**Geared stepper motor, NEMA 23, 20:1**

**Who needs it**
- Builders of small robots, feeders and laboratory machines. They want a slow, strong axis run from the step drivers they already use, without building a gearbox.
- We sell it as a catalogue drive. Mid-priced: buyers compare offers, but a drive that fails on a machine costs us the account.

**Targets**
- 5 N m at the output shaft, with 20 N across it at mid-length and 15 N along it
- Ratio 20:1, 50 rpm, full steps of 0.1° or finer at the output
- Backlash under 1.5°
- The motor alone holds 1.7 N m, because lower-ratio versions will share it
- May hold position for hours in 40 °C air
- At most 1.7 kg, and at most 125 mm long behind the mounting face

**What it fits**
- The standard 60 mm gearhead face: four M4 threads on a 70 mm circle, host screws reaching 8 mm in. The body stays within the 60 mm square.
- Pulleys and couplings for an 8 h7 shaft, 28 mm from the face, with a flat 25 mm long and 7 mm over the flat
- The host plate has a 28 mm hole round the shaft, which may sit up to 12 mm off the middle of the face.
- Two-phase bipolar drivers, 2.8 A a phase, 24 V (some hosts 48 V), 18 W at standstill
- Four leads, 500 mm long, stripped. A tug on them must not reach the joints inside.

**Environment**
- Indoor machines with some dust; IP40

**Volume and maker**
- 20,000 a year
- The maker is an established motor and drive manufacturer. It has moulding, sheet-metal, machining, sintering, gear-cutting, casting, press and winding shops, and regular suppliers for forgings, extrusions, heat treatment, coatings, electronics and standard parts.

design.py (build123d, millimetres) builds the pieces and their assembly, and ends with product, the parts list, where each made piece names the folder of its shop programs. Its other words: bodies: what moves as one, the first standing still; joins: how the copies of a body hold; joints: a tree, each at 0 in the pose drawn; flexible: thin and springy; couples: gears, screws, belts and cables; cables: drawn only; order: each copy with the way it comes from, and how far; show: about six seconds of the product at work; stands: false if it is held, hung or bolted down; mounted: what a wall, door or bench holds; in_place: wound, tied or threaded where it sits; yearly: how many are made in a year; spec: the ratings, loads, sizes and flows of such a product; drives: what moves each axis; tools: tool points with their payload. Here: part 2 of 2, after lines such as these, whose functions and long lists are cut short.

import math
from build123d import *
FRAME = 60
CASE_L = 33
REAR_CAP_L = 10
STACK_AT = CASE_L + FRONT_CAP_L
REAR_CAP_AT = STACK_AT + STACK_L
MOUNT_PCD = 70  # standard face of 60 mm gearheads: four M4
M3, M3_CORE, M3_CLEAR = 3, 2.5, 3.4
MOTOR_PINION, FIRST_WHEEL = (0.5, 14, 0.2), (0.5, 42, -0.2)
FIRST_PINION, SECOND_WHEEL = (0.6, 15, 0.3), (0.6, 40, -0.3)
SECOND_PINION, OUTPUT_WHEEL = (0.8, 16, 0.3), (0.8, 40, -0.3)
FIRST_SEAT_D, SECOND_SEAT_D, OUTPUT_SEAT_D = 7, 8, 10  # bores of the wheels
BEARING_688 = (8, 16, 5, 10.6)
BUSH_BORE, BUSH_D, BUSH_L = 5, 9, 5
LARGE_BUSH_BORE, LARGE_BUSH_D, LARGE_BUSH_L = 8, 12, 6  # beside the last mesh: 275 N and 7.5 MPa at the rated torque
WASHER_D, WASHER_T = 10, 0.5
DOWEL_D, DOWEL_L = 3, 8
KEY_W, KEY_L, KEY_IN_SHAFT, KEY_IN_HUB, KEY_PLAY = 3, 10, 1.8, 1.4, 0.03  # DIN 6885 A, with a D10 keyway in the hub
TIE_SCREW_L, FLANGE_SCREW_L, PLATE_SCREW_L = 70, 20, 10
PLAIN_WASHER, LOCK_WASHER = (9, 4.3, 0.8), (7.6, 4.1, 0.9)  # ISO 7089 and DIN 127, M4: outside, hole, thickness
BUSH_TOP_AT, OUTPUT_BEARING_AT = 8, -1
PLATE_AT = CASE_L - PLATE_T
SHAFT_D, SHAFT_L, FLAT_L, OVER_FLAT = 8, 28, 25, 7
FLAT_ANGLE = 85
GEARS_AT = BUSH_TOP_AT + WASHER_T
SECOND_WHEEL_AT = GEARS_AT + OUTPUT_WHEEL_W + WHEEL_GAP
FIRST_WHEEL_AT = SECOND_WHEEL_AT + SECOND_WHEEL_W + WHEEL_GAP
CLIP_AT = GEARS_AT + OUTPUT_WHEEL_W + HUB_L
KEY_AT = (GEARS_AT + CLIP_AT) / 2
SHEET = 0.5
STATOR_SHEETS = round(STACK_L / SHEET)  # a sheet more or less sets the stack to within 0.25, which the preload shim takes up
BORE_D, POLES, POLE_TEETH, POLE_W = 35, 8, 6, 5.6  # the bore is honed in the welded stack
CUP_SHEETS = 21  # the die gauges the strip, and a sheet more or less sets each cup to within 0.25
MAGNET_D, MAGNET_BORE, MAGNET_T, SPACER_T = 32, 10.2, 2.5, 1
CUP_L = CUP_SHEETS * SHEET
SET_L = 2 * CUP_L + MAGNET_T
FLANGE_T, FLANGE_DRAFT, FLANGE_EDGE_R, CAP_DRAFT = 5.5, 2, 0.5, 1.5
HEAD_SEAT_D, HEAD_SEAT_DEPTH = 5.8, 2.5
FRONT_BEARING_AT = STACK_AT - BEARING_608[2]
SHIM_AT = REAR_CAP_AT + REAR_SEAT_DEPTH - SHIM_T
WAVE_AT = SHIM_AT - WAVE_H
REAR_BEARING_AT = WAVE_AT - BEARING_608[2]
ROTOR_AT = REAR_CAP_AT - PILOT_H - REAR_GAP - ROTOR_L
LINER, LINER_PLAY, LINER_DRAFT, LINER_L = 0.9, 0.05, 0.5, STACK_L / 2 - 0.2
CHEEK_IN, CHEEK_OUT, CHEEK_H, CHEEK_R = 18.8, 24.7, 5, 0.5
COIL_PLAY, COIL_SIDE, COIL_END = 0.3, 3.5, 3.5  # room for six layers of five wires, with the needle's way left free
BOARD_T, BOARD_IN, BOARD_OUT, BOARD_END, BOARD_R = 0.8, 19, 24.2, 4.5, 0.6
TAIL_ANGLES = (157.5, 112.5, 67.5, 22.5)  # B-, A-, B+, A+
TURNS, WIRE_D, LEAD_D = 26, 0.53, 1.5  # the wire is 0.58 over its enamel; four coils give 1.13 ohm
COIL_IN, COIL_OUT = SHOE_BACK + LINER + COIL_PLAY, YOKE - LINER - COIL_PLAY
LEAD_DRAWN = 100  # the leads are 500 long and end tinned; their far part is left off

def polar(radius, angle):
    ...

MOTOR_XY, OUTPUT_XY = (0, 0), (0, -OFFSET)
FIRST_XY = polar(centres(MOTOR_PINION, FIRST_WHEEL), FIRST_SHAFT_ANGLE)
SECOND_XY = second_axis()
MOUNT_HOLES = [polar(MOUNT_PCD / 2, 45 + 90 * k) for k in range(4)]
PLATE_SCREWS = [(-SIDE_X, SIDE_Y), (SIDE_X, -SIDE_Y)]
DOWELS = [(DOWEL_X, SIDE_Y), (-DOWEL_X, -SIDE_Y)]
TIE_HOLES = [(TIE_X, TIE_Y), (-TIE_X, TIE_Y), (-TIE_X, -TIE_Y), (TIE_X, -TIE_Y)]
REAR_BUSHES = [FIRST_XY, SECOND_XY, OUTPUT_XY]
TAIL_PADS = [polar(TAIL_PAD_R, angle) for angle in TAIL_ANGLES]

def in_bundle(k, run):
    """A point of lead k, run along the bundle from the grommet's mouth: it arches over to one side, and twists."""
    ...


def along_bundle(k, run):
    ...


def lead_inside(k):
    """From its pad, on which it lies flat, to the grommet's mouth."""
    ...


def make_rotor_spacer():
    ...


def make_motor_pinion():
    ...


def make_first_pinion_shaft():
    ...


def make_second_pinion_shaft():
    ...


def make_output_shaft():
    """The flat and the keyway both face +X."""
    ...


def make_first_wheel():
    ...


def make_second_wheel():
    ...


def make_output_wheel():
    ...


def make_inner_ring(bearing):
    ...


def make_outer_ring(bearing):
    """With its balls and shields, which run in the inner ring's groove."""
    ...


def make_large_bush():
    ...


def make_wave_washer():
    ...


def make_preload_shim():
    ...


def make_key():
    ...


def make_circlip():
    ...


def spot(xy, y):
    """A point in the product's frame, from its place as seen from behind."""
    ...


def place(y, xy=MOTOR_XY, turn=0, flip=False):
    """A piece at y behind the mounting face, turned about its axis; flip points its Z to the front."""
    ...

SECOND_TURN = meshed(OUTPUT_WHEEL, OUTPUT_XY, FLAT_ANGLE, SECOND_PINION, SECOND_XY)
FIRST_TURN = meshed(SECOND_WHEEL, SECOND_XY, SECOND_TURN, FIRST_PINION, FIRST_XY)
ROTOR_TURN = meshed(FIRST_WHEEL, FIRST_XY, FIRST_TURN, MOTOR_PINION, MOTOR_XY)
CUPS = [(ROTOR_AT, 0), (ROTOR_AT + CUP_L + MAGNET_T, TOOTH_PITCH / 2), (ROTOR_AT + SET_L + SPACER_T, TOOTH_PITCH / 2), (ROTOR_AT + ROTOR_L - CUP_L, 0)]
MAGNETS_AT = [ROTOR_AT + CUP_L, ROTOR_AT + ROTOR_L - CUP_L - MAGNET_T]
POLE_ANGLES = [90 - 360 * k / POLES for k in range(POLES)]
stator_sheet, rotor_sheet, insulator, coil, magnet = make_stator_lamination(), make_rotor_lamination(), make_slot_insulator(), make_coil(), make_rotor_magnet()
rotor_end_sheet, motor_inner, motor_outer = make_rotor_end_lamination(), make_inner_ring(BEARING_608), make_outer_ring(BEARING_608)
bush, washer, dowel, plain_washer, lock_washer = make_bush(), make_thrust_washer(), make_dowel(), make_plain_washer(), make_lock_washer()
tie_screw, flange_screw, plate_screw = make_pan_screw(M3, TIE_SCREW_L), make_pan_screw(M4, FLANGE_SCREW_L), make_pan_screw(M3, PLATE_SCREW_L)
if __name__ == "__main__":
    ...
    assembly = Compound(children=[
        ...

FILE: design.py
        place(0, turn=ROTOR_TURN) * make_motor_pinion(),  # Motor pinion-1
        *[place(y + k * SHEET, turn=turn) * rotor_sheet for y, turn in CUPS for k in range(CUP_SHEETS - 1)],  # Rotor lamination
        *[place(y + CUP_L - SHEET, turn=turn) * rotor_end_sheet for y, turn in CUPS],  # Rotor end lamination
        *[place(y) * magnet for y in MAGNETS_AT],  # Rotor magnet
        place(ROTOR_AT + SET_L) * make_rotor_spacer(),  # Rotor spacer-1
        *[place(y) * motor_inner for y in (FRONT_BEARING_AT, REAR_BEARING_AT)],  # Motor bearing inner ring
        *[place(y) * motor_outer for y in (FRONT_BEARING_AT, REAR_BEARING_AT)],  # Motor bearing outer ring
        place(WAVE_AT) * make_wave_washer(),  # Wave washer-1
        place(SHIM_AT) * make_preload_shim(),  # Preload shim-1
        place(0, FIRST_XY, FIRST_TURN) * make_first_pinion_shaft(),  # First pinion shaft-1
        place(FIRST_WHEEL_AT, FIRST_XY, FIRST_TURN) * make_first_wheel(),  # First wheel-1
        place(0, SECOND_XY, SECOND_TURN) * make_second_pinion_shaft(),  # Second pinion shaft-1
        place(SECOND_WHEEL_AT, SECOND_XY, SECOND_TURN) * make_second_wheel(),  # Second wheel-1
        place(0, OUTPUT_XY, FLAT_ANGLE) * make_output_shaft(),  # Output shaft-1
        place(GEARS_AT, OUTPUT_XY, FLAT_ANGLE) * make_output_wheel(),  # Output wheel-1
        place(KEY_AT, OUTPUT_XY, FLAT_ANGLE) * Pos(OUTPUT_SEAT_D / 2 - KEY_IN_SHAFT) * Rot(0, 90, 0) * make_key(),  # Key-1
        place(CLIP_AT, OUTPUT_XY, FLAT_ANGLE) * make_circlip(),  # Circlip-1
        place(OUTPUT_BEARING_AT, OUTPUT_XY) * make_inner_ring(BEARING_688),  # Output bearing inner ring-1
        place(OUTPUT_BEARING_AT, OUTPUT_XY) * make_outer_ring(BEARING_688),  # Output bearing outer ring-1
        place(BUSH_TOP_AT - LARGE_BUSH_L, SECOND_XY) * make_large_bush(),  # Large bush-1
        place(BUSH_TOP_AT - BUSH_L, FIRST_XY) * bush,  # Bush-1
        *[place(PLATE_AT, xy) * bush for xy in REAR_BUSHES],  # Bush
        place(BUSH_TOP_AT, FIRST_XY) * washer,  # Thrust washer-1
        *[place(PLATE_AT - WASHER_T, xy) * washer for xy in REAR_BUSHES],  # Thrust washer
        *[place(CASE_L - DOWEL_L, xy) * dowel for xy in DOWELS],  # Dowel
        *[place(CASE_L, xy) * plate_screw for xy in PLATE_SCREWS],  # Plate screw
        *[place(CASE_L + FLANGE_T, xy) * plain_washer for xy in MOUNT_HOLES],  # Plain washer
        *[place(CASE_L + FLANGE_T + PLAIN_WASHER[2], xy) * lock_washer for xy in MOUNT_HOLES],  # Lock washer
        *[place(CASE_L + FLANGE_T + PLAIN_WASHER[2] + LOCK_WASHER[2], xy) * flange_screw for xy in MOUNT_HOLES],  # Flange screw
        *[place(REAR_CAP_AT + REAR_CAP_L - HEAD_SEAT_DEPTH, xy) * tie_screw for xy in TIE_HOLES],  # Tie screw
    ])

# Rail: the host's fused, current-regulating driver on 24 to 48 V gives 2.8 A a phase; the host's stop button cuts that driver.
# Phase A: black lead, board, coils 3, 5, 7 and 1 in series, board, green lead.
# Phase B: red lead, board, coils 2, 4, 6 and 8 in series, board, blue lead.
# The coils of a phase alternate in direction. There is no brake, encoder or sensor.
COIL_MID = (COIL_IN + COIL_OUT) / 2
COIL_RISE = LINER + COIL_END
BOARD_TOP = REAR_CAP_AT + CHEEK_H + BOARD_T
LEAD_COLOURS = ["#14b89c plastic", "#1f4fd8 plastic", "black plastic", "#e0202c plastic"]  # green A-, blue B-, black A+, red B+
TAIL_POLES = (7, 0, 1, 2)  # the coil that ends on each winding pad


def wire(d, finish, points):
    return {"d": d, "finish": finish, "through": [["frame", list(point), list(way)] for point, way in points]}


def crossover(pole):
    """From one coil to the next of its phase, over the front end of the coil between them."""
    lane, points = COIL_MID + (WIRE_D if pole % 2 else -WIRE_D), []
    for k, lift in enumerate((0, 1.2, 1.2, 1.2, 0)):
        angle = POLE_ANGLES[pole] - k * 180 / POLES
        x, y = polar(1, angle - 90)
        points.append((spot(polar(lane, angle), STACK_AT - COIL_RISE - lift), (-x, 0, y)))
    return wire(WIRE_D, "copper", points)


def tail(pad):
    """A phase's end, from the shoulder of its coil up into the board."""
    pole = POLE_ANGLES[TAIL_POLES[pad]] % 360
    start = polar(COIL_OUT, pole + math.copysign(18, TAIL_ANGLES[pad] - pole))
    return wire(WIRE_D, "copper", [(spot(start, REAR_CAP_AT), REAR), (spot(TAIL_PADS[pad], BOARD_TOP), REAR)])


def lead(k):
    """From its pad on the board, out through potting and grommet."""
    path = lead_inside(k)
    points = [(path @ t, path % t) for t in (0, 0.33, 0.67)] + [(in_bundle(k, run), along_bundle(k, run)) for run in range(0, LEAD_DRAWN + 1, 5)]
    return wire(LEAD_D, LEAD_COLOURS[k], [(spot((at.X, at.Y), REAR_CAP_AT + at.Z), (-way.X, way.Z, way.Y)) for at, way in points])


def copies(name, count, first=1):
    return [f"{name}-{k}" for k in range(first, first + count)]


def put(names, way, travel):
    return {"put": names if isinstance(names, list) else [names], "from": way, "travel": travel}


def stacked(pack):
    """The die presses each sheet onto the one before it, from the end sheet on."""
    return [{"put": pack[-1:]}, *[put(sheet, FRONT, 5) for sheet in pack[-2::-1]]]


FRONT, REAR = [0, -1, 0], [0, 1, 0]
STATOR_STACK = [*copies("Stator lamination", STATOR_SHEETS - 1), "Stator end lamination-1"]
CUP_STACKS = {f"cup {k + 1}": [*copies("Rotor lamination", CUP_SHEETS - 1, 1 + k * (CUP_SHEETS - 1)), f"Rotor end lamination-{k + 1}"] for k in range(len(CUPS))}
ROTOR_STACK = [sheet for cup in CUP_STACKS.values() for sheet in cup]
ROTOR_RINGS = ["Rotor magnet-1", "Rotor spacer-1", "Rotor magnet-2"]
COILS = copies("Coil", POLES)
RATED_TORQUE = 5

product = {
    "name": "Geared hybrid stepper motor, NEMA 23, 20:1 spur gearbox",
    "yearly": 20000,
    "pieces": {
        "Gear case": {"folder": "gear_case", "material": "aluminium A380", "finish": "#232327 gloss paint"},
        "Bearing plate": {"folder": "bearing_plate", "material": "aluminium A380", "finish": "aluminium"},
        "Front cap": {"folder": "front_cap", "material": "aluminium A380", "finish": "aluminium"},
        "Rear cap": {"folder": "rear_cap", "material": "aluminium A380", "finish": "aluminium"},
        "Stator lamination": {"folder": "stator_lamination", "material": "electrical steel M400-50A", "finish": "#3a3936 paint"},
        "Stator end lamination": {"folder": "stator_end_lamination", "material": "electrical steel M400-50A", "finish": "#3a3936 paint"},
        "Rotor lamination": {"folder": "rotor_lamination", "material": "electrical steel M400-50A", "finish": "steel"},
        "Rotor end lamination": {"folder": "rotor_end_lamination", "material": "electrical steel M400-50A", "finish": "steel"},
        "Rotor spacer": {"folder": "rotor_spacer", "material": "aluminium 5052-H32", "finish": "aluminium"},
        "Slot insulator": {"folder": "slot_insulator", "material": "PA6-GF30", "finish": "white plastic"},
        "Connection board": {"folder": "connection_board", "material": "FR4", "finish": "green plastic"},
        "Grommet": {"folder": "grommet", "material": "rubber NBR", "finish": "black rubber"},
        "Rotor shaft": {"folder": "rotor_shaft", "material": "stainless steel 303", "finish": "stainless steel"},
        "Motor pinion": {"folder": "motor_pinion", "material": "case-hardening steel 16MnCr5", "finish": "steel"},
        "First pinion shaft": {"folder": "first_pinion_shaft", "material": "case-hardening steel 16MnCr5", "finish": "steel"},
        "Second pinion shaft": {"folder": "second_pinion_shaft", "material": "case-hardening steel 16MnCr5", "finish": "steel"},
        "Output shaft": {"folder": "output_shaft", "material": "alloy steel 42CrMo4", "finish": "blackened steel"},
        "First wheel": {"folder": "first_wheel", "material": "case-hardening steel 16MnCr5", "finish": "steel"},
        "Second wheel": {"folder": "second_wheel", "material": "case-hardening steel 16MnCr5", "finish": "steel"},
        "Output wheel": {"folder": "output_wheel", "material": "case-hardening steel 16MnCr5", "finish": "steel"},
        "Coil": {"bought": f"enamelled copper wire {WIRE_D} mm, class B, stepper motor winding of {TURNS} turns, 0.28 ohm, 2.8 A", "material": "copper", "finish": "copper", "grams": 7.2},
        "Lead potting": {"bought": "two-part polyurethane potting paste, black, 130 C", "material": "polyurethane resin", "finish": "black plastic", "grams": 0.1},
        "Rotor magnet": {"bought": f"ring magnet {MAGNET_D} x {MAGNET_BORE} x {MAGNET_T}, magnetised along, neodymium N38SH", "material": "neodymium magnet", "finish": "nickel", "grams": 13.5},
        # All three ball bearings have two shields; balls, cage and shields are one with the outer ring
        "Motor bearing inner ring": {"bought": "BEARING 608"},
        "Motor bearing outer ring": {"bought": "BEARING 608"},
        "Output bearing inner ring": {"bought": "BEARING 688"},
        "Output bearing outer ring": {"bought": "BEARING 688"},
        "Wave washer": {"bought": "wave spring washer for bearing 608, 21.6 x 17.8 x 0.3, 1.75 high when free, 30 N at 1.2", "material": "spring steel", "finish": "bright steel", "grams": 0.277, "flexible": True},
        "Preload shim": {"bought": "shim ring 16 x 22 x 0.3, steel, DIN 988", "material": "steel strip, cold rolled", "finish": "steel", "grams": 0.414},
        "Bush": {"bought": "sintered bronze bush 5 x 9 x 5", "material": "sintered bronze SINT-A50, oil-soaked", "finish": "bronze, brass-coloured", "grams": 1.45},
        "Large bush": {"bought": "sintered bronze bush 8 x 12 x 6", "material": "sintered bronze SINT-A50, oil-soaked", "finish": "bronze, brass-coloured", "grams": 2.5},
        "Thrust washer": {"bought": "shim ring 5 x 10 x 0.5, steel, DIN 988", "material": "steel strip, cold rolled", "finish": "steel", "grams": 0.231},
        "Key": {"bought": "parallel key DIN6885 A 3 x 3 x 10, steel C45", "material": "steel C45", "finish": "bright steel", "grams": 0.66},
        "Circlip": {"bought": "shaft circlip DIN 471 10 x 1, groove 9.6 x 1.1", "material": "spring steel", "finish": "blackened spring steel", "grams": 0.427, "flexible": True},
        "Dowel": {"bought": "hardened dowel pin 3 m6 x 8, steel, ISO 8734", "material": "hardened steel, 60 HRC", "finish": "ground steel", "grams": 0.44},
        "Plate screw": {"bought": f"ISO7045 M3x{PLATE_SCREW_L}"},
        "Flange screw": {"bought": f"ISO7045 M4x{FLANGE_SCREW_L}"},
        "Plain washer": {"bought": "ISO7089 M4"},
        "Lock washer": {"bought": "spring lock washer M4, DIN 127 B, 4.1 x 7.6 x 0.9", "material": "spring steel", "finish": "zinc steel", "grams": 0.186},
        "Tie screw": {"bought": f"long pan head screw M3 x {TIE_SCREW_L}, cross recess, steel 8.8, with locking patch", "material": "steel", "finish": "zinc steel", "grams": 4.2,
                      "threads": [{"male": True, "d": M3, "pitch": 0.5, "from": [0, 0, 20 - TIE_SCREW_L], "to": [0, 0, -TIE_SCREW_L]}]},
    },
    "bodies": {
        "frame": ["Gear case-1"],
        "rotor": ["Rotor shaft-1", "Motor pinion-1", *ROTOR_STACK, *ROTOR_RINGS, *copies("Motor bearing inner ring", 2)],
        "first shaft": ["First pinion shaft-1", "First wheel-1"],
        "second shaft": ["Second pinion shaft-1", "Second wheel-1"],
        "output": ["Output shaft-1", "Output wheel-1", "Key-1", "Circlip-1", "Output bearing inner ring-1"],
    },
    "joins": [
        *[[a, b, "weld"] for a, b in zip(STATOR_STACK, STATOR_STACK[1:])],  # eight laser seams in the grooves; their beads are left off
        *[[a, b, "press"] for cup in CUP_STACKS.values() for a, b in zip(cup, cup[1:])],  # pegs in pits
        *[[sheet, "Rotor shaft-1", "press"] for sheet in ROTOR_STACK[:-1]],  # the last sheet lies over the relief at the collar, held by its pegs
        *[[name, "Rotor shaft-1", "glue"] for name in ROTOR_RINGS],
        ["Motor pinion-1", "Rotor shaft-1", "press"],
        *[[name, side, "tie"] for name in COILS for side in copies("Slot insulator", 2)],
        ["Connection board-1", "Slot insulator-2", "glue"],
        ["Lead potting-1", "Grommet-1", "glue"],
        *[[name, "Rotor shaft-1", "press"] for name in copies("Motor bearing inner ring", 2)],
        ["First wheel-1", "First pinion shaft-1", "press"],
        ["Second wheel-1", "Second pinion shaft-1", "press"],
        ["Output wheel-1", "Output shaft-1", "press"],
        ["Circlip-1", "Output shaft-1", "snap"],
        ["Output bearing inner ring-1", "Output shaft-1", "press"],
        *[[name, "Gear case-1", "press"] for name in ("Bush-1", "Large bush-1", *copies("Dowel", 2))],
        *[[name, "Bearing plate-1", "press"] for name in copies("Bush", 3, 2)],
    ],
    "joints": [
        {"name": "output", "type": "hinge", "on": "frame", "moves": "output", "at": spot(OUTPUT_XY, 0), "axis": REAR},
        {"name": "second shaft", "type": "hinge", "on": "frame", "moves": "second shaft", "at": spot(SECOND_XY, GEARS_AT), "axis": REAR},
        {"name": "first shaft", "type": "hinge", "on": "frame", "moves": "first shaft", "at": spot(FIRST_XY, GEARS_AT), "axis": REAR},
        {"name": "rotor", "type": "hinge", "on": "frame", "moves": "rotor", "at": spot(MOTOR_XY, STACK_AT), "axis": REAR},
    ],
    "couples": [  # the rotor drives; the chain is listed from the output back
        {"follows": "second shaft", "drive": "output", "ratio": -OUTPUT_WHEEL[1] / SECOND_PINION[1], "between": ["Second pinion shaft-1", "Output wheel-1"]},
        {"follows": "first shaft", "drive": "second shaft", "ratio": -SECOND_WHEEL[1] / FIRST_PINION[1], "between": ["First pinion shaft-1", "Second wheel-1"]},
        {"follows": "rotor", "drive": "first shaft", "ratio": -FIRST_WHEEL[1] / MOTOR_PINION[1], "between": ["Motor pinion-1", "First wheel-1"]},
    ],
    # The gears set the limit: 1.89 N m x 20 x 0.7 would give 26 N m. The speed is 1,000 rpm at the rotor
    "drives": [{"joint": "output", "by": ["Coil-1", "Rotor magnet-1"], "rated": RATED_TORQUE, "peak": RATED_TORQUE, "speed": 300, "brake": False}],
    "tools": [{"on": "Output shaft-1", "at": spot(OUTPUT_XY, -SHAFT_L / 2), "payload_kg": 2}],
    "cables": [*[lead(k) for k in range(4)], *[tail(k) for k in range(4)], *[crossover(pole) for pole in range(1, POLES - 1)]],
    "order": [
        {"group": "stator", "steps": [
            *stacked(STATOR_STACK),  # the pack is then welded, honed and painted
            put("Slot insulator-1", FRONT, 30),
            put("Slot insulator-2", REAR, 30),
            *[{"put": [name], "in_place": "wound"} for name in COILS],
            put("Connection board-1", REAR, 5),
            put("Grommet-1", REAR, 10),  # threaded over the four leads, which are soldered first
            {"put": ["Lead potting-1"], "in_place": "poured"}]},
        *[{"group": name, "steps": stacked(cup)} for name, cup in CUP_STACKS.items()],
        {"group": "rotor", "steps": [
            {"put": ["Rotor shaft-1"]},
            # The press holds each cup by its teeth, and indexes half a tooth for the south ones. The built rotor is then ground between centres.
            *[put(name, FRONT, 80) for name in ("@cup 4", "Rotor magnet-2", "@cup 3", "Rotor spacer-1", "@cup 2", "Rotor magnet-1", "@cup 1")],
            put(["Motor bearing inner ring-1", "Motor bearing outer ring-1"], FRONT, 25),
            put(["Motor bearing inner ring-2", "Motor bearing outer ring-2"], REAR, 10),
            put("Motor pinion-1", FRONT, 10)]},
        {"group": "motor", "steps": [
            {"put": ["Front cap-1"]},
            put("@stator", REAR, 10),
            put("@rotor", REAR, 90),
            put("Wave washer-1", REAR, 5),
            put("Preload shim-1", REAR, 5),  # picked after gauging from the stator's face to the rear bearing
            put("Rear cap-1", REAR, 15),
            put(copies("Tie screw", 4), REAR, 75)]},  # the closed motor is then magnetised
        {"group": "output", "steps": [
            {"put": ["Output shaft-1"]},
            put("Key-1", [-math.cos(math.radians(FLAT_ANGLE)), 0, math.sin(math.radians(FLAT_ANGLE))], 5),
            put("Output wheel-1", REAR, 30),
            put("Circlip-1", REAR, 20),
            put(["Output bearing inner ring-1", "Output bearing outer ring-1"], FRONT, 35)]},
        {"group": "second shaft", "steps": [{"put": ["Second pinion shaft-1"]}, put("Second wheel-1", REAR, 20)]},
        {"group": "first shaft", "steps": [{"put": ["First pinion shaft-1"]}, put("First wheel-1", REAR, 15)]},
        {"group": "plate", "steps": [{"put": ["Bearing plate-1"]}, put(copies("Bush", 3, 2), REAR, 8)]},
        {"put": ["Gear case-1"]},
        put(["Bush-1", "Large bush-1"], REAR, 35),
        put(copies("Dowel", 2), REAR, 12),
        put("Thrust washer-1", REAR, 30),
        put("@output", REAR, 65),
        put("@second shaft", REAR, 35),
        put("@first shaft", REAR, 35),  # then 6 g of lithium grease on the teeth, which is left off
        put(copies("Thrust washer", 3, 2), REAR, 8),
        put("@plate", REAR, 8),
        put(copies("Plate screw", 2), REAR, 12),  # set with thread locker, which is left off
        put("@motor", REAR, 15),
        put(copies("Plain washer", 4), REAR, 75),
        put(copies("Lock washer", 4), REAR, 75),
        put(copies("Flange screw", 4), REAR, 95),
    ],
    "show": [
        {"move": {"output": 90}, "seconds": 1.2},
        {"move": {"output": 180}, "seconds": 1.2},
        {"move": {"output": 360}, "seconds": 1.6, "steady": True},
        {"move": {"output": 0}, "seconds": 2, "steady": True},
    ],
    "stands": False,
    "mounted": ["Gear case-1"],
    "spec": {
        "grams": 1500,
        "size": [FRAME, SHAFT_L + REAR_CAP_AT + REAR_CAP_L, FRAME],
        "mates": [["Gear case-1", f"PCD {MOUNT_PCD}"]],
        "volts": 24,
        "watts": 18,
        "ip": 40,
        "loads": [{"joint": "output", "newton_metres": RATED_TORQUE}, {"on": "Output shaft-1", "newtons": 20, "way": [0, 0, -1], "at": spot(OUTPUT_XY, -SHAFT_L / 2)}],
    },
}
